We have a pilot for next season: complete thoracic spinal cord injury, strong arms, good on forearm crutches. I want a powered leg exoskeleton that gets him out of a chair, walking, and up stairs, indoors. We build one this year. He weighs 85 kg and wears his own size 44 running shoes. It should refit to other people of 1.75 to 1.90 m: hip to knee 440 to 490 mm, knee to ankle 385 to 435, hips 340 to 380 wide.

The physio wants 89.6 N m at each hip and knee for the few seconds of rising or taking a stair, and 100 degrees a second in the swing. For sitting, hips must reach 90 degrees forward and knees 100. The knee should give a little when the foot lands, and the computer should be able to change how soft it is in 15 seconds at most. His toes mustn't drag. I need 1.5 hours on a charge, from 37 V packs because that's what our chargers take. Keep it under 700 mm wide without the crutches, for doors, and 35 kg all in. A helper behind him must be able to cut all motors with one hit. Letting go of the stop must start nothing, and he must sink, not drop. Helpers also need something on the frame to catch him by, good for 400 N.

We're a small machine shop with a few printers. Nothing over about 400 mm fits in the biggest one, and we have no room or people for composites. I have 30,000 euros for parts and outside work, so no tooling that only pays off in a series.

# The design

**What the legs must carry**

- Rising and stairs: 89.6 N m at hip and knee, for seconds.
- One-legged stance: 85 kg of wearer and about 40 kg of machine, 125 × 9.81 = 1,226 N on one foot.
- Landing: the knee yields, then returns.
- Catching: 400 N on one handhold.

At the widest hip setting the thigh's inner face is 210 mm from the middle. The 700 mm limit leaves 140 mm outboard of it for drive, structure and cover.

**Main choices**

| Question | Taken | Weighed | Why it loses |
|---|---|---|---|
| Where the motors sit | On the joint axes | In the backpack, pulling cables | On a pulley of 50 mm radius, 89.6 N m pulls 1.8 kN through every bend at the hip |
| | | Linear actuator across the knee | 60° off square, a 60 mm lever acts as 30 mm and needs 3.0 kN |
| Gearing | Flat motor, strain wave reducer | Planetary gearmotor | 160 to 1 takes about three stages in a row plus a joint bearing, with play in each stage |
| Knee softness | Lever and preloaded spring | Fixed torsion spring | Its rate can't be changed |
| Structure | Milled aluminium | Carbon links | Moulds for one set, laminated outside, eat the budget |

**One drive, four times**

Hips and knees share one motor, reducer, input hub and output hub, so there is one set of programs and spares. The motor gives 0.56 N m. At 160 to 1 and 70% efficiency the joint has 0.56 × 160 × 0.7 = 63 N m without pause. Rising needs 0.8 N m from the motor, 1.4 times its rating, for seconds. The drive modules' current limit holds the joint to the reducer's repeated peak of 123 N m. At 3,120 rpm the joint turns at about 117°/s.

At the hip, the leg hangs on the reducer's own crossed roller bearing. A tongue on the frame stands between two 10 mm dowels in the thigh head and stops the hip at 20° back and 100° forward.

**A knee that gives**

The knee drive sits in a lever that can turn 20° each way in the thigh. A spring strut pulls the lever's pin, 75 mm from the knee, toward an anchor at 295 mm. The 109 N/mm spring is preloaded by 28 mm for walking:

109 × 75 × 295 × 28 / 220 = 307 N m/rad.

At 89.6 N m the lever gives about 15°, short of its steel posts. Less preload softens the knee; 36 mm, which the motor can hold only for seconds, stiffens it.

A 12 × 4 ball screw sets the preload. At 28 mm it carries 109 × 28 = 3.05 kN and needs 3,050 × 0.004 / (2π × 0.9) = 2.2 N m, against the gearmotor's 2.5. A plain 12 × 3 screw at 30% efficiency would hold by itself but need 4.9 N m. The price is that the motor holds the spring by current. At 60 rpm the nut moves 4 mm/s, so the full 36 mm takes 9 s.

**Carrying a foot that stands inboard**

The foot's middle is 81.5 mm inboard of the thigh's inner face, so the load tilts the knee. The thigh is therefore a fork of two 10 mm plates, with bearings 77 mm apart. The inner one carries 1,226 × 165 / 77 = 2.6 kN from the foot and half the spring's pull, up to 2.3 kN: 4.9 kN together. This size is rated at about 6.8 kN static.

The shank passes 3.7 mm inboard of the pod, then steps 22 mm outward to clear the ankle. Steel stops meet it at 0 and 120°.

The stirrup must be thin to fit inside the shoe. Its upright is 46 × 5 mm, less two 5.5 mm screw holes side by side. With all the weight on the ball of the foot, sideways bending there gives 1,226 × 45 / (35 × 5² / 6) = 378 MPa, and fore-and-aft bending 1,226 × 140 / 1,290 = 133 MPa. The countersinks add to that, and over 500 MPa at every step is too much for aluminium, so it is 42CrMo4, hardened to 35 HRC. Its fatigue life at the countersinks must be worked out and proved on a rig; a thicker upright would tighten the shoe. A bought orthotic ankle with springs lifts the toes. With the weight on the ball of the foot, its end stop takes 1,226 × 140 / 16 = 10.7 kN on a 6 mm pin, about 380 MPa in shear before any bending. The maker's rating must cover that 172 N m, or a stronger ankle has to take its place.

**From the hips to the trunk**

The frame arms sit on square slides, which run in a 40 mm cross tube. An 8 mm bracket joins it to a bought lumbar orthosis and takes both hips' torque: 179,000 / ((130 − 11) × 8² / 6) = 141 MPa, against about 276 MPa yield for 6061-T6.

Each frame arm carries a grab loop of 10 mm rod, 110 mm wide and 44 mm deep inside, so that a helper's whole hand goes in; 46 mm of width would take only two fingers or a strap. A pull of 400 N bends each of its two legs at the tapped end: 200 × 53 / 85.5 = 124 MPa, against 235 MPa yield for S235. The arm's front strut is widened round the lower screw, and the loop stays 1 mm inside the pod's width.

**How the pieces are made**

| Pieces | Material | Process | What it asks of the shape |
|---|---|---|---|
| Thigh plates and head, housings, shank, strut blocks | Aluminium 7075-T6 | Milled | Round inside corners, few set-ups |
| Frame arms, slides, web, cuff arms | Aluminium 6061-T6 | Milled | Flat or square stock |
| Output hubs, lever caps | Aluminium 7075-T6 | Turned, then drilled; hubs hobbed | Seats turned together |
| Input hubs, posts, knee stops | Stainless 303 | Turned | Bar sizes |
| Tie rods, lever pins, spur gears | 42CrMo4 | Turned; gears hobbed | Reliefs at threads |
| Stirrups | 42CrMo4 | Cut, bent, hardened | One thickness |
| Back bracket | Aluminium 6061-T6 | Laser cut, bent once | 32 mm inside radius on 8 mm plate |
| Pod lids and rims | ABS | Vacuum formed | 3° draft |
| Backpack, shank covers, upper cuffs, footbeds, grips | PA12 | Powder printed | Under 400 mm |
| Grab loops | Mild steel | Bent rod | Seats with room for the span |

The pod is 621 mm long and fits no printer we have. Forming needs one simple raised tool for each half, and each half fits either leg.

**Power, stopping and cables**

Batteries, main computer and the hips' drive modules are in the backpack. Each thigh carries a board for its knee and pretension motors, so only one 9 mm trunk runs to each leg. A full 37 V pack reaches 42 V; a chopper holds braking energy near 46 V, under the drives' 50 V.

The stop button is on top of the backpack, where a helper reaches it. It opens two relays in series. Restarting takes a separate button and the computer's consent. With the drives cut, resistors across the rail make the motors brake. The joints have no mechanical brakes. A torn trunk or blown fuse would leave a knee or both hips unbraked, so each thigh board and the hips' board needs its own resistor, on a relay that closes when the motor supply fails. A sinking joint's motor keeps the rail behind the break alive, so the 5 V supply must hold that relay open, and a blown fuse must release it too.

**Putting it together**

1. Build drives and spring struts on the bench, with the nut run back so the spring is slack.
2. Pin each strut to its lever, lay both on the inner plate, and close the fork.
3. Fit pod rim, shank and foot, then thigh head, hip drive and cuffs.
4. Hang the leg on its frame arm. Slide the hip stop down 24 mm into place; it is also the nut for the lug's screws.
5. Fit pod lids, bracket, orthosis and backpack.

For service, four screws release each pod lid, and the batteries come out for charging.

**Check against the brief**

| Target | Verdict |
|---|---|
| Hip to knee, knee to ankle | Met: 435–495 and 380–440 mm, in 15 mm steps |
| Hips 340–380 mm | Met: 329–384 between the pads |
| 85 kg wearer | Missed for now: the stirrup's fatigue life, the ankle's end stop and the hip bearing's tilting load have to be worked out first. Then to be tested with a proof load, and the stirrup on its rig; the bought ankle's end stop, the stirrup and the hip bearing are the doubts |
| Size 44 shoes | To be tested: stirrup and footbed go inside, but raise the foot 10 mm |
| 89.6 N m | Met: 123 peak; motor heating to be tested |
| 100°/s | Met at the motor's rated 36 V: about 117; to be tested on a nearly empty pack |
| Hip 90°, knee 100° | Met: 100 and 120 |
| Knee gives at landing | Met: about 15° at 89.6 N m, of the 20° it has |
| Softness changed in 15 s | Met: 9 s |
| Toes don't drag | To be tested |
| Chair, walking, stairs | To be tested with the pilot on crutches, once all that holds up the release is settled and the proof load, rig and stop tests are passed |
| 1.5 h at 37 V | To be tested: 185 Wh allows 123 W on average |
| 700 mm wide | Met: 618 at the widest setting |
| 35 kg | Missed: about 40 kg estimated, the price of metal links. A question for the buyer: will 40 kg do? |
| One-hit stop, no restart | To be tested: the circuit is planned for it |
| Sinks, doesn't drop | Missed: after a torn trunk or blown fuse a knee or both hips can drop, until each board brakes by itself; how a blown fuse releases its relay has to be worked out. Sinking after a stop is to be tested |
| 400 N handhold | Met: about 124 MPa in the rod, and room for a whole hand |
| 30,000 euros | Not costed: parts and outside work have to be priced before anything is ordered. Common drives, bought ankles and orthosis, and no carbon moulds serve it |

One weak spot I accept: the hips have no sideways or twisting axis. The spring's fatigue safety is estimated at 1.2 in walking but just under 1 for repeated strokes from slack to 36 mm, so that setting is for occasional use; the computer has to count those strokes and bar the setting at 10,000, up to which a spring is reckoned as statically loaded, until the spring is changed. The hip bearing's tilting load still needs checking against its rating: on one leg it reaches 1,226 × 0.115 = 141 N m, and if that is too much, the hip needs a second bearing, which costs width.

The model that follows has neither the boards' own braking resistors nor a second hip bearing. Braking, stirrup, ankle stop and hip bearing hold up its release, and so does the buyer's answer on the weight.

design.py (build123d, millimetres) builds the pieces and their assembly, and ends with product, the parts list, where each made piece names the folder of its shop programs. Part 1 of 4:

FILE: design.py
"""VariLeg: a powered leg exoskeleton with driven hips, variable-stiffness knees and sprung ankles.

Leg pieces are built with x fore and aft, y up the link and z outward from the wearer.
One thigh unit fits either side.
"""
import math
from collections import defaultdict
from functools import cache

from build123d import *


# Skeleton
THIGH, SHANK, ANKLE = 450, 410, 105  # hip to knee (435 to 495), knee to ankle (380 to 440), ankle to floor
HIP_WIDTH = 345  # between the thigh heads (345 to 400)
LENGTH_STEP, LONGEST_THIGH, SHORTEST_SHANK = 15, 495, 380  # the hole rows that set the lengths
PLATE = 10  # thickness of the thigh's plates
LEG_X = HIP_WIDTH / 2 + PLATE  # from the middle to the thigh's inner face
LEFT, RIGHT = 1, -1
WEARER_KG = 85

HIP_HEIGHT, ROLL, PITCH = 965.2, 3, 8
THIGH_ANGLE = {LEFT: 15, RIGHT: -6}
SHANK_ANGLE = {LEFT: -8, RIGHT: -8}
FOOT_ANGLE = {LEFT: -5, RIGHT: 0}
CRUTCH_POSE = {LEFT: ((585, -350), (-10, -12, -9)), RIGHT: ((-470, -390), (-12, 12, 26))}  # tip; lean back, lean aside, turn

# Ranges
HIP_FLEXION, HIP_EXTENSION, KNEE_FLEXION, DEFLECTION = 100, 20, 120, 20
TOE_UP, TOE_DOWN, CRUTCH_SWING = 20, 15, 12

# Threads and holes
PITCHES = {3: 0.5, 4: 0.7, 5: 0.8, 6: 1, 8: 1.25, 10: 1}
CLEAR = {3: 3.4, 4: 4.5, 5: 5.5, 6: 6.6, 8: 9}
SINK = {4: 9, 5: 11.2, 6: 13.5}  # countersinks for ISO 10642
LEAD_IN, WASHER_T = 0.5, 1
TIGHT, EASY = 0.02, 0.02  # interference of a pressed dowel or a bearing's inner ring; play of a sliding dowel

# Pod
POD_TOP_R, POD_SIDE_R, POD_WAIST_R, POD_KNEE_R, POD_HALF = 78, 400, 1200, 100, 96
POD_TOP_Y, POD_DRAFT = 443, 3  # centre of the upper end
RIM_TOP, RIM_DEPTH, RIM_WALL, RIM_ROUND, RIM_LIP = 395, 78, 2.3, 22, 38
SEAM = 3
LID_SKIRT, LID_CROWN, LID_BEVEL, LID_WALL = 11, 7, 26, 2.8
LID_RELIEF = 5  # beyond the rim the skirt is this much shorter, and clears the hip cap at all thigh lengths
LID_BASE = RIM_DEPTH + SEAM
TAB_Y, TAB_ANGLE, TAB_SCREW_Z = 337, 9, 85.5  # upper tabs by height, lower ones by angle above the knee
RIM_SCREWS = [(k * x, y) for x, y in ((57, 110), (63, 324)) for k in (1, -1)]
LIP_SCREW = (46, -49)  # holds the rim's lip down ahead of the knee, where the shank never comes

# Shank cover: y, half width, height
COVER_ROWS = [(-125, 4, 3), (-128, 17, 12), (-138, 32, 22), (-160, 45, 31), (-195, 52, 36), (-235, 52, 36), (-285, 45, 30),
              (-335, 36, 23), (-375, 28, 17), (-392, 20, 12), (-398, 10, 7), (-400, 3, 3)]
COVER_WALL, COVER_BASE = 2.5, -3
COVER_SCREWS = [(0, -160), (0, -247)]

# Drive: z = 0 is the reducer's output face. Flat motor 90 mm; strain wave unit, hat type, size 25
RATIO = 160  # as named; with the flexspline held, the rotor turns 161 times
MOTOR_TORQUE, GEAR_EFFICIENCY = 0.56, 0.7
RATED_TORQUE = round(MOTOR_TORQUE * RATIO * GEAR_EFFICIENCY)  # N m at the joint, without pause
PEAK_TORQUE = 123  # N m, the reducer's repeated peak; the drives' limit of 10 A keeps to it
WORK_TORQUE = 89.6
GEAR_D, GEAR_L, GEAR_OUT_D = 110, 22, 86
GEAR_PCD, OUT_PCD, WAVE_PCD, WAVE_BORE = 102, 76, 31, 24
WAVE_Z = (2, 10)
MOTOR_D, MOTOR_Z, MOTOR_L, MOTOR_PILOT, MOTOR_PCD, MOTOR_SHAFT = 90, 28, 28, 22, 35, 10
HOUSING_D, HOUSING_Z, FLOOR_Z, RECESS_D, SEAL_Z = 120, 6, 32, 95, 19
SET_SCREW_Z, INPUT_TOP, SHAFT_END = 13, 16, 6  # the input hub stops on the motor shaft's end
HUB_FLANGE, HUB_L, HUB_D, HUB_PCD, HUB_SPIGOT = 7, 24, 50, 36, 2
NOSE_BEARING = (10, 19, 5)  # 6800
CAP_D, CAP_TOP, CAP_ROOF = 112, 61, 3.5
HIP_Z, KNEE_Z = 22, 18  # output faces, from the thigh's inner face
SOCKET_ANGLE, SOCKET_ROOM = 120, (18, 10)  # the hip motors' sockets face back; width and height of their notch
LUG_ANGLE, LUG_W, LUG_END, LUG_T = 22, 56, 114, 18  # the hip housing's lug leans back from upright
LUG_TOP = GEAR_L + LUG_T
HIP_CAP_WALL, HIP_CAP_ROUND, HIP_CAP_FOOT, HIP_CAP_PCD = 3, 5, 5, 109
HIP_PAD_T = 8

# Hip stops: a tongue on the frame stands between two dowels of the thigh head; z is from the thigh's inner face
TONGUE_W, TONGUE_Y, TONGUE_Z = 24, (28, 92), (2, 13)
STOP_PIN, STOP_PIN_L, STOP_PIN_R = 10, 22, 36
STOP_FOOT_T, TENON_W, TENON_H, STOP_SLIDE = 12, 12, 4, 24  # the tenon slides into a slot of the frame arm and takes the torque

# Potentiometers
POT_MODULE, RING_TEETH, PINION_TEETH = 1, 112, 32
POT_R = POT_MODULE * (RING_TEETH + PINION_TEETH) / 2
THIGH_POT_R = POT_R + 0.3  # room for the scatter of its printed bracket
POT_D, POT_BUSH, POT_SHAFT, POT_FLAT, EAR_T, EAR_W = 22, 10, 6, 0.5, 3, 24
POT_FOOT = [(61.5, -23), (55, -36)]  # screws of the thigh's bracket

# Thigh fork: y = 0 is the knee
FORK_GAP, PLATE_TOP, PLATE_INSET, SEAT_DEPTH = 70, 362, 27, 2
OUTER_Z, STRUT_Z = PLATE + FORK_GAP, PLATE + FORK_GAP / 2
KNEE_BEARING, KNEE_FLOAT = (50, 65, 7), 0.2  # thin section; the outer one floats in its seat
POST_D, POST_SEAT, STOP_R, STOP_ANGLE = 14, 14.1, 72, 55  # the posts are bright bar
WEB_X, WEB_Y, WEB_L, WEB_SCREW_PITCH = -49, 225, 190, 88
HEAD_X, HEAD_Y, HEAD_HALF, HEAD_END = 36, (265, 325), 46, -242
GUIDE_PIN = 8  # dowels that run in the slots of thigh head and shank bar
KNEE_STOP_ARM, KNEE_STOP_D, KNEE_STOP_L, KNEE_STOP_SCREW = 38, 18, 16, 8
LEAD_HOLE, LEAD_HOLE_D = (-34, 57), 12  # the heel sensor's plug passes

# Spring strut: z = 0 is the anchor, z points to the hip
LEVER, ANCHOR, SECTOR_R, PIN_D = 75, 295, 80, 10
STRUT_L = ANCHOR - LEVER
WIRE, SPRING_D, SPRING_COILS, SPRING_FREE = 8, 44, 8.2, 138  # 109 N/mm
PRETENSION, PRETENSION_MAX = 28, 36  # the most that the motor holds without pause, as set for walking; for seconds
SPRING_TOP = -34
SPRING_FOOT = SPRING_TOP - SPRING_FREE + PRETENSION
SEAT_T, CAP_T, ROD_D, ROD_Y = 8, 10, 8, 27.5
BRIDGE_TOP, BRIDGE_T, CLEVIS_W, CLEVIS_GAP, CLEVIS_HALF = -196, 10, 18, 12.4, 13
SCREW_D, SCREW_LEAD, SCREW_END, JOURNAL = 12, 4, -194, 10  # ball screw 12 x 4
NUT_D, NUT_L, NUT_FLANGE, NUT_PCD = 24, 30, (40, 10), 32
NUT_STOP = SPRING_TOP - SPRING_FREE - SEAT_T - NUT_FLANGE[1]  # the nut meets a clip when the spring is slack
NUT_COLLAR = SPRING_TOP - SPRING_FREE + PRETENSION_MAX - SEAT_T + NUT_L  # and the screw's collar at full pretension
SWIVEL_HALF, SWIVEL_W, SHELF_Z, TRUNNION_DEPTH = 12, 67.8, 4, 18
THRUST_BEARING = (10, 24, 9)  # 51100
SPUR_MODULE, SPUR_TEETH, SPUR_HUB, SPUR_FACE, SPUR_HUB_D = 1.5, 30, 7, 8, 22
SPUR_Z, GEARMOTOR_X, GEARMOTOR_PCD = SHELF_Z + THRUST_BEARING[2], SPUR_MODULE * SPUR_TEETH, 28

# Shank, ankle and foot
SHANK_T, SHANK_HALF, SHANK_END, SHANK_EYE, SHANK_BOSS = 14, 23, -297, 62, (57, 2)  # the boss keeps the head off the pod's rim
SHANK_Z = KNEE_Z - HUB_L + HUB_SPIGOT - SHANK_BOSS[1] - SHANK_T  # inner face of the shank head
CRANK_Y, CRANK_R, CRANK_Z = -153, 4, 2  # below the pod the head steps outward, and its inner face comes to this z
SHANK_TOP = CRANK_Z + SHANK_T
HUB_SINK, HUB_SINK_D = 6.5, 11  # of the screw heads at the knee
LEAD_GROOVE = (4, 3)  # width and depth of the heel lead's way in shank head and shoe insert
BAR_X, BAR_Y, BAR_PINS = 15, (-240, -285), [(0, -262), (0, -285)]
BAR_T, BAR_TOP, BAR_END, BAR_NECK, ANKLE_BAR = 16, 208, 24, (80, 89), 25  # the ankle joint takes a bar 25 wide
BAR_PLAY = 0.2  # of the bar in the ankle joint's channel
ANKLE_Z, ANKLE_T = CRANK_Z - BAR_T, 10  # the face of the ankle joint that lies on the bar
ANKLE_SCREWS, STIRRUP_SCREWS = [(0, 38), (0, 60)], [(k * 14, y) for k in (1, -1) for y in (13, -19)]
STIRRUP_T, STIRRUP_W, STIRRUP_R, STIRRUP_HEAD, STIRRUP_EYE = 5, 46, 12.5, (-27, 22), 18
STIRRUP_Z = ANKLE_Z - 2 * ANKLE_T - STIRRUP_T  # its inner face
STIRRUP_BEND = (STIRRUP_W / 2, -70)  # where the upright meets the foot plate, from behind the ankle to ahead of it
FOOT_PLATE = [(14, 50), (30, STIRRUP_BEND[0]), (36, STIRRUP_BEND[1]), (20, -140)]  # its inner edge from heel to ball
ANKLE_ROOM = 42.5  # from the foot's middle to the stirrup: half an ankle of 75, and 5 of air
FOOT_X, SOLE_T = LEG_X + STIRRUP_Z - ANKLE_ROOM, 22
INSERT_T, TOE_T, INSERT_LAST = 5, 3, (71, -213, 46, 52)  # the footbed over the foot plate and under the toes; its outline
INSERT_SCREWS = [(0, -5), (0, -95)]
HEEL_SENSOR_Y, HEEL_WAY = 38, [(0, 14), (42, 29)]  # the lead leaves behind the stirrup
# Trainer: z, heel, toe, half width at the heel, half width at the ball
SOLE_ROWS = [(0, 68, -190, 44, 48), (7, 74, -206, 49, 53), (15, 75, -213, 50, 54), (SOLE_T, 73, -215, 49, 53)]
UPPER_ROWS = [(SOLE_T, 71, -213, 49, 52), (40, 73, -209, 50, 51), (56, 72, -186, 50, 47), (72, 69, -140, 50, 42),
              (95, 66, -92, 45, 36), (120, 66, -60, 40, 33), (148, 66, -48, 37, 31)]
TOE_CAP, TOE_BUMPER = 1, 2.8  # how far they stand out of the upper
LACES = [(-140, 71), (-122, 78), (-105, 86), (-90, 95), (-77, 104), (-66, 113)]  # y and z of the eyelets

# Cuffs
CUFF_Y, CUFF_R, CUFF_X, CUFF_AHEAD = (135, 300), (65, 74), 86, 30  # upper thigh cuff: ends, inner radii, axis
WRAP_T, CUFF_WALL, CUFF_OPEN = 5, 3, 55
CUFF_STRAPS, CUFF_STRAP_W, CUFF_SLOT = (169, 238), 44, CUFF_OPEN + 12  # the straps loop through slots at this angle
CUFF_RIB, CUFF_RIB_ANGLE, CUFF_RIB_TOP = 10, 58, 195  # the back, on which the wearer sits, is this much thicker, most at this angle and up to here
CUFF_BOSS = (-27, 44, 46)  # its seat on the link: ahead, behind and height
CUFF_SCREWS = [(x, y) for x in (18, -18) for y in (150, 174)]
THIGH_CUFF, SHANK_CUFF = (80, 64, 46, 20), (-125, 57, 70, 0)  # y, radius, width, ahead of the link
ARM_T, ARM_W, ARM_REACH, ARM_X, ARM_CUFF_X = 8, 78, 43, 15, 10
ARM_LINK_HOLES, ARM_CUFF_HOLES = (5, 15, 25), (10, 30)  # each side: they set a cuff up to 30 fore or aft, in steps of 10
CUFF_FOOT = (36, 28, 8.5)

# Hip frame: y back, z up from the hip axis
TUBE, TUBE_WALL, TUBE_HALF, TUBE_AT = 40, 3, 208, (135, 161)
SLIDE, SLIDE_L, SLIDE_SOCKET, SLIDE_BEVEL, CORE_L = 33.8, 120, 8, 2.5, 184
SLIDE_SCREWS, WIDTH_TRAVEL = (55, 103), 27.5  # from the slide's outer end; travel each side
FRAME_T = 16
FRAME_Z = HIP_Z + GEAR_L - FRAME_T
LOOP_D, LOOP_HALF, LOOP_RISE, LOOP_BEND, LOOP_TAP, LOOP_AT = 10, 60, 53, 20, 12, (12, 192)  # a whole hand goes in: 110 wide, 44 deep
LOOP_SEAT, LOOP_HOLE = 11, 7  # in the frame arm, with room for the bent loop's span; the hole is ISO 273 coarse
BRACKET_T, BRACKET_W, BRACKET_R, BRACKET_H = 8, 130, 32, 135  # passes the torque of both hips to the trunk
BRACKET_FOOT = [(x, TUBE_AT[0] + y) for x in (50, -50) for y in (10, -10)]
BELT_SCREWS = [(x, z) for x in (36, -36) for z in (-15, 52)]

# Torso orthosis
BELT_AT, BELT_LEAN, BELT_SIZE, BELT_R, BELT_T, BELT_GAP = (-70, 230), 10, (305, 250, 164), 100, 9, 84
BELT_STRAPS, SHOULDER_X = (52, -52), 100
SHOULDER_PATH = [(-108, 82), (-132, 165), (-160, 256), (-166, 338), (-96, 394), (10, 358), (72, 276), (104, 175), (108, 82)]

# Backpack: z = 0 is its front, z points back
PACK_SIZE, PACK_R, PACK_WALL, PACK_LID, PACK_UP = (376, 240, 90), 26, 3, 12, 207
PACK_WINDOW, PACK_WINDOW_AT = (46, 28), (154, 50)
GROMMET_T, GROMMET_HOLES = 3, {9: (10, 3), 6: (-6, -4), 3: (-15, 6)}  # cable: its place in the window, outward and up
PACK_SCREWS = [(x, TUBE_AT[1] - PACK_UP) for x in (-80, -25, 25, 80)]
LID_SCREWS = [(k * 171, j * 103) for k in (1, -1) for j in (1, -1)]
LID_HOLE, LID_SINK, LID_LIP_PLAY, LID_LIP_T = 5.3, 9, 0.75, 2  # with room for the unlike shrinkage of box and lid
TRAY_Z, TRAY_T, TRAY_HALF, TRAY_Y = 8, 3, 126, (-109, 113)
TRAY_PADS = [(k * x, y) for x, y in ((85, 95), (119, 63)) for k in (1, -1)]
MOTOR_BATTERY, LOGIC_BATTERY, BATTERY_PAD, BATTERY_Y = (290, 46, 46), (138, 46, 18), 3, -86
STRAP_X, STRAP_W, STRAP_T = 52, 25, 1.5
STOP_BUTTON_X, SWITCH_Y, START_Y, CONTROLS_Z = -60, -12, 16, 55  # the stop is on top and the others in the left wall, clear of a backrest

# Boards
BOARD_T, STANDOFF = 1.6, 6
BOARDS_Z = TRAY_Z + TRAY_T + STANDOFF
CARRIER, POWER_BOARD, COMPUTER = (170, 62), (190, 82), (50, 72)
CARRIER_AT, POWER_AT, COMPUTER_AT = (0, 78), (-30, 3), (99, 3)  # on the tray
DRIVE_X, DRIVE_ROWS, SLAVE_ROWS = 40, 27.94, 15.24  # pin rows of the plug-in modules, 2.54 pitch
# Sockets of the carrier, at its ends: the end (1 or -1) and the place across
CARRIER_PLUGS = {"trunk": (1, -12), "motor B": (1, 10.5), "motor A": (-1, -10.5), "pot A": (-1, 7), "pot B": (-1, 17)}
EDGE_PLUGS, PLUG_INSET = {"heel": -62, "encoder": 63}, 10.5  # along the edge that faces the pod's lid
POWER_PLUGS = {"motor battery": (-84, -16), "logic battery": (-38, -34), "switch": (-78, -34), "start": (-80, 34), "stop": (-70, 34), "computer": (89, 0),
               "left leg": (-18, 28), "hips": (26, 28), "right leg": (61, 28)}

# Crutch: z = 0 is the tip
CRUTCH_L, CRUTCH_D, CRUTCH_LEG_D, CRUTCH_COLLAR = 940, 22, 19, 430
FOREARM_L, FOREARM_ANGLE, GRIP_ANGLE = 274, 15, 11
GRIP_D, GRIP_START, GRIP_L, STUB_D, STUB_L, DOME_L = 35, 24, 128, 19, 92, 26
BUTTON_Z = 110  # along the grip
BOX_SIZE, BOX_AHEAD, BOX_Z, BOX_WALL = (44, 58, 104), 8, 818, 2.5
BOX_COVER_SCREWS = [(-16, z) for z in (-11, -43)]
BOX_SCREWS = [(-16, 43), (16, 43), (16, -43)]  # from the other side
BOX_CELL_Y = 5
FOREARM_HOLES = (48, 73, 98)  # set the cuff's height; a sprung button stands in the first


def polar(r, angle):
    return r * math.cos(math.radians(angle)), r * math.sin(math.radians(angle))


def ring(diameter, count, start=0):
    return [polar(diameter / 2, start + 360 * k / count) for k in range(count)]


def corners(size, inset=4.5):
    return [(i * (size[0] / 2 - inset), j * (size[1] / 2 - inset)) for i in (1, -1) for j in (1, -1)]


def supports(size):
    """A board stands on its corners; the power board, with its relays, on two more."""
    return corners(size) + [(0, y) for x, y in corners(size) if x > 0 and size == POWER_BOARD]


def turned(spots, angle):
    return [tuple(Vector(spot).rotate(Axis.Z, angle))[:2] for spot in spots]


def sided(spots, *sides):
    """Places on the left leg, as they lie on the given sides."""
    return [(side * x, y) for side in sides for x, y in spots]


GEAR_SCREWS, OUT_SCREWS, WAVE_SCREWS = ring(GEAR_PCD, 12, 15), ring(OUT_PCD, 12, 15), ring(WAVE_PCD, 4, 45)
MOTOR_SCREWS, HUB_SCREWS, HUB_PINS = ring(MOTOR_PCD, 3, 90), ring(HUB_PCD, 6), ring(HUB_PCD, 2, 90)
LUG_SCREWS, LUG_PINS = ([(x, y) for x in (17, -17) for y in rows] for rows in ((76, 102), (89,)))
HIP_CAP_SCREWS = ring(HIP_CAP_PCD, 4)
TONGUE_ANGLE = math.degrees(math.asin((TONGUE_W + STOP_PIN) / 2 / STOP_PIN_R))
HIP_STOPS = [polar(STOP_PIN_R, 90 - LUG_ANGLE + swing) for swing in (-HIP_EXTENSION - TONGUE_ANGLE, HIP_FLEXION + TONGUE_ANGLE)]
KNEE_STOPS = [turned([(k * (SHANK_HALF + KNEE_STOP_D / 2), -KNEE_STOP_ARM)], bend)[0] for k, bend in ((-1, 0), (1, KNEE_FLEXION))]
POSTS = [polar(STOP_R, 90 - STOP_ANGLE), polar(STOP_R, 90 + STOP_ANGLE), (54, 346), (-54, 346)]
WEB_SCREWS = [(WEB_X, WEB_Y + k * WEB_SCREW_PITCH) for k in (-1, 0, 1)]
HEAD_SCREWS = [(k * HEAD_X, y) for k in (1, -1) for y in HEAD_Y]
BAR_SCREWS = [(k * BAR_X, y) for k in (1, -1) for y in BAR_Y]
NUT_SCREWS, GEARMOTOR_SCREWS = ring(NUT_PCD, 4, 45), ring(GEARMOTOR_PCD, 4, 45)
SLIDE_END_SCREWS = corners((SLIDE, SLIDE), 8)
ROD_SPOTS = [(0, ROD_Y), (0, -ROD_Y)]
ON_FLOOR = (Align.CENTER, Align.CENTER, Align.MIN)


# Features that many pieces share

def section(*points):
    """A half section (r, z), to revolve about z."""
    with BuildSketch(Plane.XZ) as half:
        Polygon(*points, align=None)
    return half.sketch


def boss(d, z0, z1, spots=((0, 0),), mode=Mode.ADD):
    with Locations(*[(x, y, (z0 + z1) / 2) for x, y in spots]):
        Cylinder(d / 2, abs(z1 - z0), mode=mode)


def holes(d, z0, z1, spots=((0, 0),), mouth=None):
    """Holes from the face at z0 to z1; mouth is the diameter of a 90 degree lead-in or countersink at z0."""
    boss(d, z0, z1, spots, Mode.SUBTRACT)
    if mouth:
        deep = (mouth - d) / 2
        with Locations(*[(x, y, z0 + math.copysign(deep / 2, z1 - z0)) for x, y in spots]):
            Cone(*((mouth / 2, d / 2) if z1 > z0 else (d / 2, mouth / 2)), deep, mode=Mode.SUBTRACT)


def seat(d, z0, z1, spots=((0, 0),)):
    """A fitting bore with its lead-in."""
    holes(d, z0, z1, spots, d + 2 * LEAD_IN)


def bush_seat(z0, z1, spots=((0, 0),)):
    """H7, chamfered for the bend of a flanged composite bush."""
    holes(PIN_D + 2, z0, z1, spots, PIN_D + 4)


def cross_holes(d, depth, way, *mouths):
    """Holes that enter at the given points and run along way."""
    with Locations(*[Plane(at, z_dir=way) for at in mouths]):
        Cylinder(d / 2, depth, align=ON_FLOOR, mode=Mode.SUBTRACT)


def block(x, y, z, mode=Mode.ADD):
    """A box between two x, two y and two z."""
    with Locations(tuple((a + b) / 2 for a, b in (x, y, z))):
        Box(*(abs(b - a) for a, b in (x, y, z)), mode=mode)


def channel(way, wide, z):
    """Slots from each point of a way to the next."""
    with BuildSketch(Plane.XY.offset(z)) as slots:
        for a, b in zip(way, way[1:]):
            with Locations((Vector(a) + Vector(b)) / 2):
                SlotCenterToCenter(math.dist(a, b), wide, rotation=math.degrees(math.atan2(b[1] - a[1], b[0] - a[0])))
    return slots.sketch


def both(half):
    return -half, half


def symmetric(*points):
    """An outline from its right half."""
    return [*points, *[(-x, y) for x, y in reversed(points) if x]]


def teeth(module, count, z, backlash=0.1):
    """A spur gear's outline: involute, 20 degrees, a tooth on +x."""
    pitch = module * count / 2
    base, tip, root = pitch * math.cos(math.radians(20)), pitch + module, pitch - 1.25 * module
    involute = lambda r: math.degrees(math.sqrt((r / base) ** 2 - 1) - math.acos(base / r))
    half = lambda r: 90 / count - math.degrees(backlash / 2 / pitch) + involute(pitch) - involute(max(r, base))
    radii = (root, pitch - module / 5, tip)
    with BuildSketch(Plane.XY.offset(z)) as wheel:
        with BuildLine() as line:
            ThreePointArc(*[polar(r, -half(r)) for r in radii])
            Line(polar(tip, -half(tip)), polar(tip, half(tip)))
            ThreePointArc(*[polar(r, half(r)) for r in reversed(radii)])
            Line(polar(root, half(root)), polar(root, 360 / count - half(root)))
        make_face([edge.rotate(Axis.Z, 360 * k / count) for k in range(count) for edge in line.edges()])
    return wheel.sketch


# Covers

def pod_outline(inset, z):
    """Tangent arcs: round the hip, along the flank, in at the waist, round the knee."""
    top = Vector(0, POD_TOP_Y)
    flank = Vector(POD_HALF - POD_SIDE_R, POD_TOP_Y - math.sqrt((POD_SIDE_R - POD_TOP_R) ** 2 - (POD_SIDE_R - POD_HALF) ** 2))
    near, far = POD_WAIST_R + POD_KNEE_R, POD_WAIST_R + POD_SIDE_R
    swing = math.degrees(math.acos((near ** 2 + flank.length ** 2 - far ** 2) / (2 * near * flank.length)))
    waist = flank.normalized().rotate(Axis.Z, -swing) * near
    a = top + (top - flank).normalized() * (POD_TOP_R - inset)
    b = flank + (waist - flank).normalized() * (POD_SIDE_R - inset)
    c = waist.normalized() * (POD_KNEE_R - inset)
    with BuildSketch(Plane.XY.offset(z)) as outline:
        with BuildLine():
            ThreePointArc(a, (0, POD_TOP_Y + POD_TOP_R - inset), (-a.X, a.Y))
            ThreePointArc(c, (0, inset - POD_KNEE_R), (-c.X, c.Y))
            for k in (1, -1):
                RadiusArc((k * a.X, a.Y), (k * b.X, b.Y), k * (POD_SIDE_R - inset))
                RadiusArc((k * b.X, b.Y), (k * c.X, c.Y), -k * (POD_WAIST_R + inset))
        make_face()
    return outline.sketch


def drafted(height):
    return height * math.tan(math.radians(POD_DRAFT))


@cache
def rim_body(wall, past=0):
    """The rim's outside (wall 0) or its inside; past carries it on beyond the seam."""
    with BuildPart() as body:
        extrude(pod_outline(wall - drafted(past), RIM_DEPTH + past), -(RIM_DEPTH + past + RIM_WALL - wall), taper=POD_DRAFT)
        fillet(body.edges().group_by(Axis.Z)[0], RIM_ROUND - wall)
    return body.part


@cache
def lid_body(wall, past=0):
    """The lid's outside (wall 0) or its inside."""
    bevel = math.atan2(LID_CROWN, LID_BEVEL)
    shoulder = LID_BASE + LID_SKIRT - wall * math.tan(math.pi / 4 - bevel / 2)
    with BuildPart() as body:
        extrude(pod_outline(wall - drafted(past), LID_BASE - past), shoulder - LID_BASE + past, taper=POD_DRAFT)
        extrude(body.faces().sort_by(Axis.Z)[-1], LID_BASE + LID_SKIRT + LID_CROWN - wall - shoulder, taper=90 - math.degrees(bevel))
        fillet(body.edges().group_by(Axis.Z)[-1], 60 - wall)
        fillet(body.edges().filter_by_position(Axis.Z, shoulder - 0.1, shoulder + 0.1).filter_by(GeomType.CIRCLE), 4.5 - wall)
    return body.part


TAB_FRAMES = [Pos(0, TAB_Y) * Rot(0, 0, 90 - 90 * k) * Pos(POD_HALF, 0) for k in (1, -1)]
TAB_FRAMES += [Rot(0, 0, 90 - (90 - TAB_ANGLE) * k) * Pos(POD_KNEE_R, 0) for k in (1, -1)]
TAB_SCREW = Pos(-drafted(TAB_SCREW_Z - LID_BASE), 0, TAB_SCREW_Z) * Rot(0, 90 - POD_DRAFT, 0)


@cache
def make_pod_rim():
    with BuildPart() as rim:
        add(rim_body(0))
        add(rim_body(RIM_WALL, 2), mode=Mode.SUBTRACT)
        extrude(pod_outline(RIM_LIP, -10), 20, mode=Mode.SUBTRACT)
        split(bisect_by=Plane.XZ.offset(-RIM_TOP), keep=Keep.TOP)
        holes(CLEAR[4], -RIM_WALL, 1, RIM_SCREWS + sided([LIP_SCREW], LEFT, RIGHT))
    return rim.part


@cache
def make_pod_lid():
    # Vacuum-formed like the rim
    with BuildPart() as lid:
        add(lid_body(0))
        add(lid_body(LID_WALL, 2), mode=Mode.SUBTRACT)
        block(both(POD_KNEE_R), (RIM_TOP, POD_TOP_Y + POD_TOP_R + 1), (RIM_DEPTH, LID_BASE + LID_RELIEF), Mode.SUBTRACT)
        with Locations(*[frame * TAB_SCREW for frame in TAB_FRAMES]):
            Cylinder(CLEAR[3] / 2, 7, mode=Mode.SUBTRACT)
    return lid.part


@cache
def make_seam_tab():
    """Glued into the rim; its bead keeps the seam open, and the lid is screwed to its insert."""
    low, high, thick, r = RIM_DEPTH - 16, LID_BASE + 8.5, 10, POD_KNEE_R - 2
    with BuildPart() as tab:
        revolve(section((-thick + 4, low), (-RIM_WALL - drafted(RIM_DEPTH - low), low), (-RIM_WALL, RIM_DEPTH + 0.3), (0, RIM_DEPTH + 0.3),
                        (0, LID_BASE - 0.3), (-LID_WALL, LID_BASE - 0.3), (-LID_WALL - drafted(high - LID_BASE - 1.5), high - 1.5),
                        (-LID_WALL - 2, high), (-thick, high), (-thick, RIM_DEPTH)), Axis((-r, 0, 0), (0, 0, 1)))
        block((-20, 5), both(7), (low, high), Mode.INTERSECT)
        with Locations(TAB_SCREW):
            Cylinder(2, 30, mode=Mode.SUBTRACT)
    return tab.part


def cover_body(wall):
    rows = [(y, half - wall, high - wall) for y, half, high in COVER_ROWS if high > 2.5 * wall]
    with BuildPart() as body:
        for y, half, high in rows:
            with BuildSketch(Plane.XZ.offset(-y)):
                with Locations((0, COVER_BASE - 1)):
                    Ellipse(half, high)
        loft()
    return body.part


@cache
def make_shank_cover():
    with BuildPart() as cover:
        add(cover_body(0))
        add(cover_body(COVER_WALL), mode=Mode.SUBTRACT)
        split(bisect_by=Plane.XY.offset(COVER_BASE), keep=Keep.TOP)
        boss(13, SHANK_TOP, 45, COVER_SCREWS)
        add(cover_body(0), mode=Mode.INTERSECT)
        block(both(ANKLE_BAR / 2 + 1), (COVER_ROWS[-1][0], COVER_ROWS[-4][0]), (COVER_BASE, CRANK_Z + 1), Mode.SUBTRACT)  # a longer shank's bar passes
        holes(8, 45, SHANK_TOP + 4, COVER_SCREWS)
        holes(CLEAR[4], 45, SHANK_TOP, COVER_SCREWS)
    return cover.part


STOP_PANEL = Pos(STOP_BUTTON_X, PACK_SIZE[1] / 2, CONTROLS_Z) * Rot(-90, 0, 0)
SWITCH_PANEL, START_PANEL = (Pos(-PACK_SIZE[0] / 2, y, CONTROLS_Z) * Rot(0, -90, 0) for y in (SWITCH_Y, START_Y))


@cache
def make_backpack_box():
    (w, h, d), wall = PACK_SIZE, PACK_WALL
    rim = d - PACK_LID
    with BuildPart() as box:
        with BuildSketch():
            RectangleRounded(w, h, PACK_R)
        extrude(amount=rim)
        fillet(box.edges().group_by(Axis.Z)[0], 6)
        with BuildSketch(Plane.XY.offset(wall)):
            RectangleRounded(w - 2 * wall, h - 2 * wall, PACK_R - wall)
        extrude(amount=d, mode=Mode.SUBTRACT)
        with BuildSketch(Plane.XY.offset(wall)):  # corner posts for the lid
            with Locations(*[Pos(x, y) * Rot(0, 0, math.copysign(45, x * y)) * Pos(math.copysign(3, x), 0) for x, y in LID_SCREWS]):
                SlotOverall(18, 12)
        extrude(amount=rim - wall)
        holes(5, rim, rim - 10, LID_SCREWS)
        boss(16, wall, TRAY_Z, PACK_SCREWS)
        boss(11, wall, TRAY_Z, TRAY_PADS)
        holes(CLEAR[5], TRAY_Z, 0, PACK_SCREWS)
        holes(CLEAR[4], TRAY_Z, 0, TRAY_PADS)
        with BuildSketch():
            with Locations(*[(k * PACK_WINDOW_AT[0], PACK_WINDOW_AT[1]) for k in (1, -1)]):
                RectangleRounded(*PACK_WINDOW, 8)
        extrude(amount=wall, mode=Mode.SUBTRACT)
        with BuildSketch(Plane.XZ.offset(h / 2)):  # air comes in underneath
            with Locations((0, 45)), GridLocations(12, 0, 15, 1):
                SlotOverall(40, 4, rotation=90)
        extrude(amount=-wall, mode=Mode.SUBTRACT)
        for panel, bore in ((STOP_PANEL, 16.2), (START_PANEL, 12.2)):
            with Locations(panel):
                holes(bore, 0, -wall)
        with Locations(SWITCH_PANEL):
            block(both(9.7), both(6.5), (0, -wall), Mode.SUBTRACT)
            holes(32, -wall, -2)  # thinner where the switch snaps in
    return box.part


@cache
def make_backpack_lid():
    (w, h, d), wall = PACK_SIZE, PACK_WALL
    rim, lip_x, lip_y = d - PACK_LID, w / 2 - wall - LID_LIP_PLAY, h / 2 - wall - LID_LIP_PLAY
    with BuildPart() as lid:
        with BuildSketch(Plane.XY.offset(rim)):
            RectangleRounded(w, h, PACK_R)
        extrude(amount=PACK_LID)
        fillet(lid.edges().group_by(Axis.Z)[-1], 8)
        with BuildSketch(Plane.XY.offset(rim)):
            RectangleRounded(w - 2 * wall, h - 2 * wall, PACK_R - wall)
        room = extrude(amount=PACK_LID - wall, mode=Mode.PRIVATE)
        add(room.solid().fillet(5, room.edges().group_by(Axis.Z)[-1]), mode=Mode.SUBTRACT)
        boss(13, rim, d - 1, LID_SCREWS)
        for k in (1, -1):  # lips that find the box
            block(both(130), (k * lip_y, k * (lip_y - LID_LIP_T)), (rim - 4, d - 2))
            block((k * lip_x, k * (lip_x - LID_LIP_T)), both(80), (rim - 4, d - 2))
        holes(LID_SINK, d, rim + 4, LID_SCREWS)
        holes(LID_HOLE, d, rim, LID_SCREWS)
        with BuildSketch(Plane.XY.offset(d)):  # vents
            with Locations((0, 85)), GridLocations(12, 0, 15, 1):
                SlotOverall(34, 4, rotation=90)
        extrude(amount=-wall, mode=Mode.SUBTRACT)
    return lid.part


@cache
def make_cable_grommet():
    """Closes a window from inside and grips the three cables; the lips of its slit part to let their plugs through."""
    with BuildPart() as grommet:
        with BuildSketch():
            RectangleRounded(PACK_WINDOW[0] + 12, PACK_WINDOW[1] + 12, 12)
        extrude(amount=GROMMET_T / 2, both=True)
        for d, at in GROMMET_HOLES.items():
            holes(d, -GROMMET_T, GROMMET_T, [at])
        way = [(PACK_WINDOW[0] / 2 - 2, 0), *GROMMET_HOLES.values()]
        extrude(channel(way, 1, 0), GROMMET_T, both=True, mode=Mode.SUBTRACT)
    return grommet.part


# What the wearer is strapped into

def cuff_radius(y):
    return CUFF_R[0] + (CUFF_R[1] - CUFF_R[0]) * (y - CUFF_Y[0]) / (CUFF_Y[1] - CUFF_Y[0])


def cuff_band(r0, r1, y0, y1):
    """The section of a band on the upper thigh cuff's cone, between two layers and two heights."""
    low, high = cuff_radius(y0), cuff_radius(y1)
    return section((low + r0, y0), (low + r1, y0), (high + r1, y1), (high + r0, y1))


def cuff_rib(y, proud, smaller=4):
    """A circle, a little smaller than the shell and off its centre, that stands out of it as a crescent."""
    with BuildSketch(Plane.XY.offset(y)) as rib:
        with Locations(Rot(0, 0, CUFF_RIB_ANGLE + 180) * Pos(-proud - smaller, 0)):
            Circle(cuff_radius(y) + WRAP_T + CUFF_WALL - smaller)
    return rib.sketch


@cache
def make_left_cuff_shell():
    """Built about the thigh: z up, x outward, y back."""
    (low, high), face = CUFF_Y, LEG_X - CUFF_X
    mouths = [(x + CUFF_AHEAD, y) for x, y in CUFF_SCREWS]
    with BuildPart() as shell:
        revolve(cuff_band(WRAP_T, WRAP_T + CUFF_WALL, low + 5, high - 5), Axis.Z)
        loft([cuff_rib(low + 5, CUFF_RIB), cuff_rib(CUFF_RIB_TOP, CUFF_RIB), cuff_rib(high - 15, -1)], ruled=True)
        with BuildSketch():  # open in front
            Polygon((0, 0), polar(200, CUFF_OPEN - 90), polar(200, -CUFF_OPEN - 90), align=None)
        extrude(amount=high, mode=Mode.SUBTRACT)
        for y in CUFF_STRAPS:
            for k in (1, -1):
                slot = cuff_band(0, 2 * WRAP_T, y - CUFF_STRAP_W / 2 - 1, y + CUFF_STRAP_W / 2 + 1)
                revolve(slot.rotate(Axis.Z, k * (CUFF_SLOT + 2) - 92), Axis.Z, 4, mode=Mode.SUBTRACT)
        with BuildSketch(Plane.YZ.offset(40)):
            with Locations((CUFF_AHEAD + (CUFF_BOSS[0] + CUFF_BOSS[1]) / 2, low + 5 + CUFF_BOSS[2] / 2)):
                RectangleRounded(CUFF_BOSS[1] - CUFF_BOSS[0], CUFF_BOSS[2], 8)
        extrude(amount=face - 40)
        revolve(section((0, low), (CUFF_R[0] + WRAP_T, low), (CUFF_R[1] + WRAP_T, high), (0, high)), Axis.Z, mode=Mode.SUBTRACT)
        with BuildSketch(Plane.XZ):  # cut low at the groin
            with BuildLine():
                Spline((45, high), (-20, high - 14), (-100, high - 32))
                Polyline((-100, high - 32), (-100, high + 5), (45, high + 5), (45, high))
            make_face()
        extrude(amount=100, both=True, mode=Mode.SUBTRACT)
        cross_holes(CLEAR[5], 40, (-1, 0, 0), *[(face, y, z) for y, z in mouths])
        cross_holes(10.6, 200, (-1, 0, 0), *[(face - 12, y, z) for y, z in mouths])
        cross_holes(11.5, 40, (-1, 0, 0), (face, CUFF_AHEAD - HEAD_X, HEAD_Y[0]))  # a screw of the thigh's length and its key pass
    return shell.part


@cache
def make_right_cuff_shell():
    with BuildPart() as shell:
        add(mirror(make_left_cuff_shell(), Plane.YZ, mode=Mode.PRIVATE))
    return shell.part


@cache
def make_thigh_wrap():
    with BuildPart() as wrap:
        revolve(cuff_band(0, WRAP_T, *CUFF_Y), Axis.Z)
    return wrap.part


@cache
def make_cuff_strap(y):
    """Hook-and-loop strap across the cuff's front, with its ring; each end goes through a slot of the shell and back to itself."""
    inside, outside, span = WRAP_T - 1, WRAP_T + CUFF_WALL, CUFF_SLOT + 2
    with BuildPart() as strap:
        for r0, r1, wide, start, arc in ((outside, outside + 2, CUFF_STRAP_W, -span, 2 * span), (WRAP_T, outside, CUFF_STRAP_W, 8 - CUFF_OPEN, 2 * CUFF_OPEN - 16),
                                         (outside + 2, outside + 4, CUFF_STRAP_W - 4, -28, 62), (outside + 2, outside + 5, CUFF_STRAP_W + 8, -38, 3.5),
                                         (inside, outside, CUFF_STRAP_W, -span, 2), (inside, outside, CUFF_STRAP_W, CUFF_SLOT, 2),
                                         (inside, WRAP_T, CUFF_STRAP_W, -span, 26), (inside, WRAP_T, CUFF_STRAP_W, span - 26, 26)):
            revolve(cuff_band(r0, r1, y - wide / 2, y + wide / 2).rotate(Axis.Z, start - 90), Axis.Z, arc)
    return strap.part


def cuff_arc(r, r0, r1, y0, y1, start, arc):
    """Part of a bought cuff's ring; angles run from its foot round the back."""
    ring_axis = Axis((0, 0, -r - 2), (0, 1, 0))
    with BuildSketch(Plane.YZ) as band:
        with Locations(((y0 + y1) / 2, (r0 + r1) / 2 - r - 2)):
            RectangleRounded(y1 - y0, r1 - r0, 0.9)
    revolve(band.sketch.rotate(ring_axis, start), ring_axis, arc)


def cuff_foot(mode):
    """A plate with two ears, round which the cuff's shell is moulded."""
    long, wide, thick = CUFF_FOOT
    block(both(long / 2), both(wide / 2), (-thick, 0), mode)
    block(both(long / 3), both(wide / 2 + 5), (-8, -5.5), mode)


@cache
def make_leg_cuff(r, wide):
    """Padded shell behind the limb."""
    with BuildPart() as cuff:
        cuff_arc(r, r - 7, r, -wide / 2, wide / 2, -20, 215)
        cuff_foot(Mode.SUBTRACT)
    return cuff.part


CUFF_FOOT_SCREWS = [(ARM_CUFF_X, 0), (-ARM_CUFF_X, 0)]


@cache
def make_cuff_foot():
    """The tapped metal plate in a cuff's shell."""
    with BuildPart() as foot:
        cuff_foot(Mode.ADD)
        holes(5, 0, -CUFF_FOOT[2], CUFF_FOOT_SCREWS)
    return foot.part


@cache
def make_leg_strap(r, wide):
    with BuildPart() as strap:
        cuff_arc(r, r - 5, r - 1, 1 - wide / 2, wide / 2 - 1, 195, 145)
        for y0, y1 in ((-wide / 2 + 2, -2), (2, wide / 2 - 2)) if wide > 60 else ((2 - wide / 2, wide / 2 - 2),):
            cuff_arc(r, r - 2, r + 1.5, y0, y1, 205, 118)
            if wide > 60:  # the loose ends of the shank's two straps stand out in front
                with BuildSketch(Plane.YZ.offset(-r - 2)):
                    Polygon((y0 + 2, -r - 4), (y1 - 2, -r - 4), (y1 - 4, 0), (y1 - 12, 44), (y0 - 8, 54), (y0, 0), align=None)
                extrude(amount=2)
    return strap.part


@cache
def make_cuff_buckle():
    with BuildPart() as buckle:
        with BuildSketch():
            RectangleRounded(30, 42, 5)
        extrude(amount=9)
        chamfer(buckle.edges().group_by(Axis.Z)[-1], 2)
        boss(8, 9, 11)
    return buckle.part


@cache
def make_hip_pad():
    """On the thigh head, round its screws."""
    with BuildPart() as pad:
        boss(2 * HEAD_HALF, 0, HIP_PAD_T)
        holes(HUB_D, 0, HIP_PAD_T)
    return pad.part


@cache
def make_belt():
    w, d, h = BELT_SIZE
    with BuildPart() as belt:
        with BuildSketch():
            RectangleRounded(w, d, BELT_R)
            RectangleRounded(w - 2 * BELT_T, d - 2 * BELT_T, BELT_R - BELT_T, mode=Mode.SUBTRACT)
        extrude(amount=h / 2, both=True)
        for z in BELT_STRAPS:  # webbing sewn round the flanks
            with BuildSketch(Plane.XY.offset(z)):
                RectangleRounded(w + 4, d + 4, BELT_R + 2)
                RectangleRounded(w - 2, d - 2, BELT_R - 1, mode=Mode.SUBTRACT)
                with Locations((0, d / 2)):
                    Rectangle(w + 10, 90, mode=Mode.SUBTRACT)
            extrude(amount=25, both=True)
        for k in (1, -1):  # stays in their sleeves
            boss(12, -h / 2, h / 2, [(k * (w / 2 - 2), y) for y in (-22, 22)] + [(k * (BELT_GAP / 2 + 4), 3 - d / 2)])
        block(both(BELT_GAP / 2), (-d, 0), both(h), Mode.SUBTRACT)
        cross_holes(5, 7.5, (0, -1, 0), *[(x, d / 2, z) for x, z in BELT_SCREWS])
    return belt.part


@cache
def make_belt_buckle():
    """Webbing across the belt's front with a side-release buckle; x across, z out of the belt."""
    with BuildPart() as buckle:
        block(both(BELT_GAP / 2), both(25), (-3, 0))
        with BuildSketch():
            RectangleRounded(62, 58, 6)
            with Locations((6, 31), (6, -31)):
                SlotOverall(24, 16, mode=Mode.SUBTRACT)
            with Locations((-24, 0), (25, 0)):
                Rectangle(4, 50, mode=Mode.SUBTRACT)
        extrude(amount=10)
        block((-12, -10.5), both(30), (8, 10), Mode.SUBTRACT)
    return buckle.part


@cache
def make_belt_tail():
    with BuildPart() as tail:
        with BuildSketch():
            Polygon((-14, 18), (16, 24), (22, -20), (52, -92), (20, -112), (-16, -34), align=None)
        extrude(amount=2)
    return tail.part


@cache
def make_shoulder_strap():
    """Webbing over the shoulder with its pad and two ladder locks; built at x = 0 in the belt's frame."""
    path = Edge.make_spline([Vector(0, y, z) for y, z in SHOULDER_PATH], tangents=[(0, 0, 1), (0, 0, -1)])
    across = lambda t: Plane(path @ t, x_dir=(1, 0, 0), z_dir=path % t)
    with BuildPart() as strap:
        with BuildSketch(across(0)):
            Rectangle(38, 3)
        sweep(path=path)
        with BuildSketch(across(0.24)):
            SlotOverall(64, 13)
        sweep(path=path.trim(0.24, 0.72))
        with Locations(across(0.095), across(0.18)):
            Box(47, 9, 28)
    return strap.part


def last(z, heel, toe, back, ball, inset=0, toe_inset=0):
    """The foot's outline at one height: x across, y back."""
    heel, toe = heel - inset, toe + inset + toe_inset
    side = [(0.74 * back, heel - 14), (back, heel - 45), (back * 0.75 + ball * 0.25, (heel - 45) * 0.62 + toe * 0.38),
            (ball, heel * 0.27 + toe * 0.73), (0.68 * ball, heel * 0.075 + toe * 0.925)]
    with BuildSketch(Plane.XY.offset(z)) as outline:
        with BuildLine():
            Spline(*symmetric((0, heel), *[(x - inset, y) for x, y in side], (0, toe)), periodic=True, tangents=None)
        make_face()
    return outline.sketch


@cache
def shoe_body(proud=0):
    with BuildPart() as body:
        loft([last(*row, -proud) for row in UPPER_ROWS])
    return body.part


@cache
def make_toe_bumper():
    with BuildPart() as bumper:
        add(shoe_body(TOE_BUMPER))
        with BuildSketch(Plane.XZ.offset(190)) as outline:
            Polygon(*symmetric((24, SOLE_T - 1), (10, 46)), align=None)
            fillet(outline.vertices().group_by(Axis.Y)[-1], 8)
        extrude(amount=40, mode=Mode.INTERSECT)
        add(shoe_body(TOE_CAP), mode=Mode.SUBTRACT)
    return bumper.part


@cache
def make_sole():
    with BuildPart() as sole:
        loft([last(*row) for row in SOLE_ROWS])
        with BuildSketch(Plane.YZ):  # gaps between the cushions
            with Locations(*[(y, 0) for y in (32, -8, -62, -98, -132, -166)]):
                SlotOverall(18, 6, rotation=90)
        extrude(amount=70, both=True, mode=Mode.SUBTRACT)
    return sole.part


@cache
def shoe_shell(cap=0):
    with BuildPart() as shell:
        if cap:
            add(shoe_body(cap))
            with BuildSketch(Plane.YZ) as side:
                Polygon((-230, 0), (-84, 0), (-104, 52), (-160, 62), (-230, 62), align=None)
                fillet(side.vertices().sort_by_distance((-104, 52))[0], 20)
            extrude(amount=70, both=True, mode=Mode.INTERSECT)
        add(shoe_body())
        loft([last(z + (z > 140) - (z < 30), *rest, 3, 7 * (50 < z < 130)) for z, *rest in UPPER_ROWS], mode=Mode.SUBTRACT)
    return shell.part


def throat():
    with BuildSketch() as lacing:
        Polygon(*symmetric((17, -150), (27, -26)), align=None)
    return lacing.sketch


@cache
def make_upper():
    with BuildPart() as upper:
        add(shoe_shell(TOE_CAP))
        with BuildSketch(Plane.YZ):  # the collar dips under the ankle
            with BuildLine():
                Spline((-70, 126), (-44, 108), (-27, 77), (0, 70), (27, 76), (50, 98), (85, 108))
                Polyline((85, 108), (85, 160), (-70, 160), (-70, 126))
            make_face()
        extrude(amount=70, both=True, mode=Mode.SUBTRACT)
        extrude(throat(), 160, mode=Mode.SUBTRACT)
    return upper.part


@cache
def make_tongue():
    with BuildPart() as tongue:
        add(shoe_shell())
        extrude(throat(), 160, mode=Mode.INTERSECT)
        for n, (low, high) in enumerate(zip(LACES, LACES[1:])):
            start, end = Vector(16 * (-1) ** n, *low), Vector(-16 * (-1) ** n, *high)
            with Locations(Plane((start + end) / 2, z_dir=end - start)):
                Cylinder(2.5, (end - start).length - 4)
    return tongue.part


# Crutch

FOREARM = Pos(0, 0, CRUTCH_L) * Rot(-FOREARM_ANGLE, 0, 0)
GRIP = Pos(0, 0, CRUTCH_L) * Rot(90 - GRIP_ANGLE, 0, 0) * Pos(0, 0, GRIP_START)
FOREARM_R, GRIP_LEAD, BOX_LEAD = 44, 11.4, -28


@cache
def make_crutch_tube():
    r, bore = CRUTCH_D / 2, CRUTCH_LEG_D / 2
    with BuildPart() as tube:
        revolve(section((bore, CRUTCH_COLLAR), (r + 1, CRUTCH_COLLAR), (r + 1, CRUTCH_COLLAR + 26), (r, CRUTCH_COLLAR + 28), (r, 596), (r + 3, 597),
                        (r + 3, 607), (r, 608), (r, CRUTCH_L - 42), (r + 3, CRUTCH_L - 38), (r + 3, CRUTCH_L), (0, CRUTCH_L), (0, CRUTCH_L - 40),
                        (bore, CRUTCH_L - 40)), Axis.Z)
        with Locations((0, 0, CRUTCH_L)):
            Sphere(r + 5)
        with Locations(FOREARM):
            Cylinder(r, FOREARM_L - 18, align=ON_FLOOR)
            Cylinder(r + 2, 110, align=ON_FLOOR)
        with Locations(*[FOREARM * Pos(0, 0, z) * Rot(0, 90, 0) for z in FOREARM_HOLES[1:]]):
            Cylinder(3, 2 * r + 6, mode=Mode.SUBTRACT)
        with Locations(FOREARM * Pos(0, 0, FOREARM_HOLES[0]) * Rot(0, 90, 0)):
            Cylinder(3, 2 * r + 10)
        with Locations(GRIP):
            with Locations((0, 0, -GRIP_START)):
                Cylinder(r + 2, GRIP_START, align=ON_FLOOR)
            Cylinder(STUB_D / 2, STUB_L, align=ON_FLOOR)
    return tube.part


@cache
def make_crutch_leg():
    with BuildPart() as leg:
        boss(CRUTCH_LEG_D, 45, 620)
        holes(CRUTCH_LEG_D - 3, 45, 620)
    return leg.part


@cache
def make_crutch_tip():
    bellows = [(r, z + dz) for z in (15, 21, 27) for r, dz in ((13, 0), (16.5, 2), (16.5, 4))]
    with BuildPart() as tip:
        revolve(section((0, 0), (18, 0), (21, 3), (21, 10), (18, 15), *bellows, (13, 33), (21, 34), (21, 42), (18.5, 45), (18.5, 78), (16, 82),
                        (CRUTCH_LEG_D / 2, 82), (CRUTCH_LEG_D / 2, 45), (0, 45)), Axis.Z)
    return tip.part


@cache
def make_forearm_cuff():
    """Built in the frame of the forearm tube."""
    r, centre = FOREARM_R, -FOREARM_R - 4
    with BuildPart() as cuff:
        with BuildSketch(Plane.XY.offset(FOREARM_L - 18)):
            with Locations((0, centre)):
                Circle(r + 4)
                Circle(r, mode=Mode.SUBTRACT)
        extrude(amount=36)
        with BuildSketch(Plane.XZ.offset(-centre)):  # open in front, with round tips
            with Locations((0, FOREARM_L)):
                Rectangle(60, 40)
                with Locations((50, 0), (-50, 0)):
                    RectangleRounded(76, 36.2, 14, mode=Mode.SUBTRACT)
        extrude(amount=60, mode=Mode.SUBTRACT)
        block(both(13), (-4, 13), (FOREARM_L - 18, FOREARM_L + 6))
    return cuff.part

@cache
def make_grip():
    """Slides on the crutch's stub; the hollow nose takes two buttons and the lamp."""
    r = GRIP_D / 2
    with BuildPart() as grip:
        with BuildSketch(Plane.XZ):
            with BuildLine():
                Spline((r - 1, 0), (r - 2.5, 16), (r, 52), (r - 1.5, 84), (r + 1.5, GRIP_L - 20), (r + 1.5, GRIP_L))
                Polyline((r + 1.5, GRIP_L), (r - 2.5, GRIP_L), (r - 2.5, STUB_L + 2), (STUB_D / 2 - 2, STUB_L + 2), (STUB_D / 2 - 2, STUB_L),
                         (STUB_D / 2 + 0.15, STUB_L), (STUB_D / 2 + 0.15, 0), (r - 1, 0))
            make_face()
        revolve(axis=Axis.Z)
        for k in (1, -1):
            with Locations(Plane((k * (r - 2.4), 0, BUTTON_Z), z_dir=(k, 0, 0))):
                Cylinder(8, 4.4, align=ON_FLOOR)
        cross_holes(12.2, 2 * r + 6, (1, 0, 0), (-r - 3, 0, BUTTON_Z))
        block(both(1.75), (-GRIP_LEAD - 1.6, -5), (0, STUB_L + 2), Mode.SUBTRACT)  # way for the lead
        block(both(1.75), (-r, -5), (0, 16), Mode.SUBTRACT)
    return grip.part


@cache
def make_dome():
    """Spreads the light of the state lamp."""
    r = GRIP_D / 2 + 1.5
    with BuildPart() as dome:
        with BuildSketch(Plane.XZ):
            with BuildLine():
                Polyline((r, DOME_L - r), (r, 0), (r - 4.15, 0), (r - 4.15, -5), (2.55, -5), (2.55, 4), (0, 4), (0, DOME_L))
                RadiusArc((0, DOME_L), (r, DOME_L - r), r)
            make_face()
        revolve(axis=Axis.Z)
    return dome.part


def box_half(side, heads, cores):
    """One of the two halves that clamp round the tube, with the heads of some screws and the core holes of the others; z is along the tube."""
    (w, d, h), wall = BOX_SIZE, BOX_WALL
    front, back, out = -d / 2 - BOX_AHEAD, d / 2 - BOX_AHEAD, (side, 0, 0)
    with BuildPart() as half:
        block((side * 0.2, side * w / 2), (front, back), both(h / 2))
        fillet(half.edges().filter_by(Axis.Z).group_by(Axis((0, 0, 0), out))[-1], 3)
        block((0, side * (w / 2 - wall)), (front + wall, back - wall), both(h / 2 - 15), Mode.SUBTRACT)
        with Locations(Plane((side * 0.2, *BOX_COVER_SCREWS[0]), z_dir=out)):
            Cylinder(4.8, w / 2 - 1, align=ON_FLOOR)
        holes(CRUTCH_D, -h, h)
        cross_holes(3.2, w / 2, out, *[(0, y, z) for y, z in heads])
        cross_holes(6.5, w / 2, out, *[(side * 6, y, z) for y, z in heads])
        cross_holes(2.3, 13, out, *[(0, y, z) for y, z in cores])
        holes(4.5, -h, h, [(0, BOX_LEAD)])  # for the grip's lead above and the charging socket below
    return half.part


@cache
def make_crutch_box_half():
    return box_half(1, BOX_SCREWS, BOX_COVER_SCREWS)


@cache
def make_crutch_box_cover():
    return box_half(-1, BOX_COVER_SCREWS, BOX_SCREWS)


# Screws in metal go in with threadlocker, which also seals the motor's three against the reducer's grease; it isn't listed

def pot_ear():
    with BuildSketch(Plane.XY.offset(HOUSING_Z)) as ear:
        with Locations((0, -POT_R + 10)):
            SlotOverall(EAR_W + 20, EAR_W, rotation=90)
    return ear.sketch


def roots(part, side):
    """The upright edges at which a lug (side 1) or the ear (side -1) leaves a housing's skirt."""
    on_skirt = lambda at: abs(math.hypot(at.X, at.Y) - HOUSING_D / 2) < 0.01 and side * at.Y > 1
    return part.edges().filter_by(Axis.Z).filter_by(lambda edge: on_skirt(edge.center()))


def housing_bores(top):
    """What both housings share: the seats of reducer, seal, motor and potentiometer."""
    seat(GEAR_D, HOUSING_Z, GEAR_L)
    boss(MOTOR_PILOT + 4, SEAL_Z, GEAR_L)
    seat(RECESS_D, top, MOTOR_Z)
    seat(MOTOR_PILOT, SEAL_Z, MOTOR_Z)
    holes(CLEAR[5], GEAR_L, MOTOR_Z, MOTOR_SCREWS)
    holes(CLEAR[4], GEAR_L, top, GEAR_SCREWS)
    holes(POT_BUSH + 0.2, HOUSING_Z, HOUSING_Z + EAR_T, [(0, -POT_R)])
    cross_holes(5, 8, (-1, 0, 0), (HOUSING_D / 2 + 1, 0, SET_SCREW_Z))  # lets the key at the input hub's set screw


def socket_notches():
    """For the hip motor's socket, on either leg."""
    with Locations(*[Rot(0, 0, side * SOCKET_ANGLE) for side in (LEFT, RIGHT)]):
        block(both(SOCKET_ROOM[0] / 2), (-HOUSING_D / 2 - 1, 2 - MOTOR_D / 2), (FLOOR_Z, FLOOR_Z + SOCKET_ROOM[1]), Mode.SUBTRACT)


@cache
def make_hip_housing():
    with BuildPart() as housing:
        boss(HOUSING_D, HOUSING_Z, LUG_TOP)
        with BuildSketch(Plane.XY.offset(GEAR_L)):
            with Locations((0, LUG_END / 2)):
                RectangleRounded(LUG_W, LUG_END, 10)
        extrude(amount=LUG_T)
        extrude(pot_ear(), EAR_T)
        fillet(roots(housing, 1), 12)
        fillet(roots(housing, -1), 6)
        housing_bores(LUG_TOP)
        socket_notches()
        holes(CLEAR[6], GEAR_L, LUG_TOP, LUG_SCREWS)
        seat(GUIDE_PIN + EASY, GEAR_L, LUG_TOP, LUG_PINS)
        holes(3, LUG_TOP, LUG_TOP - 10, HIP_CAP_SCREWS)
    return housing.part


@cache
def make_hip_cap():
    """Keeps the pod's lid, cables and fingers off the hip motor's bell."""
    with BuildPart() as cap:
        boss(HOUSING_D, LUG_TOP, CAP_TOP)
        fillet(cap.edges().group_by(Axis.Z)[-1], HIP_CAP_ROUND)
        with BuildSketch(Plane.XY.offset(LUG_TOP)) as room:
            Circle(HOUSING_D / 2 - HIP_CAP_WALL - 1)
            with Locations(*HIP_CAP_SCREWS):
                Circle(6, mode=Mode.SUBTRACT)
            fillet(room.vertices().filter_by(lambda v: abs(v.X * v.Y) > 1), 2)
        extrude(amount=CAP_TOP - HIP_CAP_WALL - LUG_TOP, mode=Mode.SUBTRACT)
        socket_notches()
        holes(CLEAR[3], CAP_TOP, LUG_TOP, HIP_CAP_SCREWS)
        holes(6.5, CAP_TOP, LUG_TOP + HIP_CAP_FOOT, HIP_CAP_SCREWS)
        with BuildSketch(Plane.XY.offset(CAP_TOP)):  # vents, too narrow for a finger
            with PolarLocations(30, 16):
                SlotOverall(24, 3.5)
        extrude(amount=-HIP_CAP_WALL, mode=Mode.SUBTRACT)
    return cap.part


@cache
def make_hip_stop():
    """Slides in along the frame arm's slot once the leg hangs, and is the nut of the lug's screws; y runs along the lug."""
    start, under = HOUSING_D / 2 + 1, FRAME_Z - STOP_FOOT_T
    tongue, foot = (TONGUE_W, TONGUE_Y, (TONGUE_Z[0], under), 3), (LUG_W, (start, LUG_END), (under, FRAME_Z), 8)
    tenon = (TENON_W, (start + 3, LUG_END - 2), (FRAME_Z, FRAME_Z + TENON_H - 0.2), 3)
    with BuildPart() as stop:
        for wide, (y0, y1), (z0, z1), r in (tongue, foot, tenon):
            with BuildSketch(Plane.XY.offset(z0)):
                with Locations((0, (y0 + y1) / 2)):
                    RectangleRounded(wide, y1 - y0, r)
            extrude(amount=z1 - z0)
        block(both(TONGUE_W), (0, start), (TONGUE_Z[1], under), Mode.SUBTRACT)  # clear of the output hub's teeth
        holes(6, FRAME_Z, under, LUG_SCREWS)
    return stop.part


SECTOR_ANGLE = STOP_ANGLE - DEFLECTION - math.degrees(math.asin(POST_D / 2 / STOP_R))


@cache
def make_lever():
    """The knee drive's housing; the flanks of its sector meet the fork's posts at full deflection."""
    with BuildPart() as lever:
        boss(HOUSING_D, HOUSING_Z, FLOOR_Z)
        with BuildSketch(Plane.XY.offset(GEAR_L)):
            Circle(SECTOR_R)
            Polygon((0, 0), polar(2 * SECTOR_R, 90 - SECTOR_ANGLE), polar(2 * SECTOR_R, 90 + SECTOR_ANGLE), align=None, mode=Mode.INTERSECT)
            with Locations((0, LEVER)):
                Circle(PIN_D + 2)
        extrude(amount=FLOOR_Z - GEAR_L)
        extrude(pot_ear(), EAR_T)
        fillet(roots(lever, 1) + roots(lever, -1), 6)
        fillet(lever.edges().filter_by(Axis.Z).filter_by(lambda edge: edge.center().Y > LEVER and 1 < abs(edge.center().X) < 11.5), 6)
        fillet(lever.edges().filter_by(Axis.Z).filter_by(lambda edge: edge.center().Y > 65 and abs(edge.center().X) > 30), 3)
        housing_bores(FLOOR_Z)
        bush_seat(FLOOR_Z, GEAR_L, [(0, LEVER)])
    return lever.part
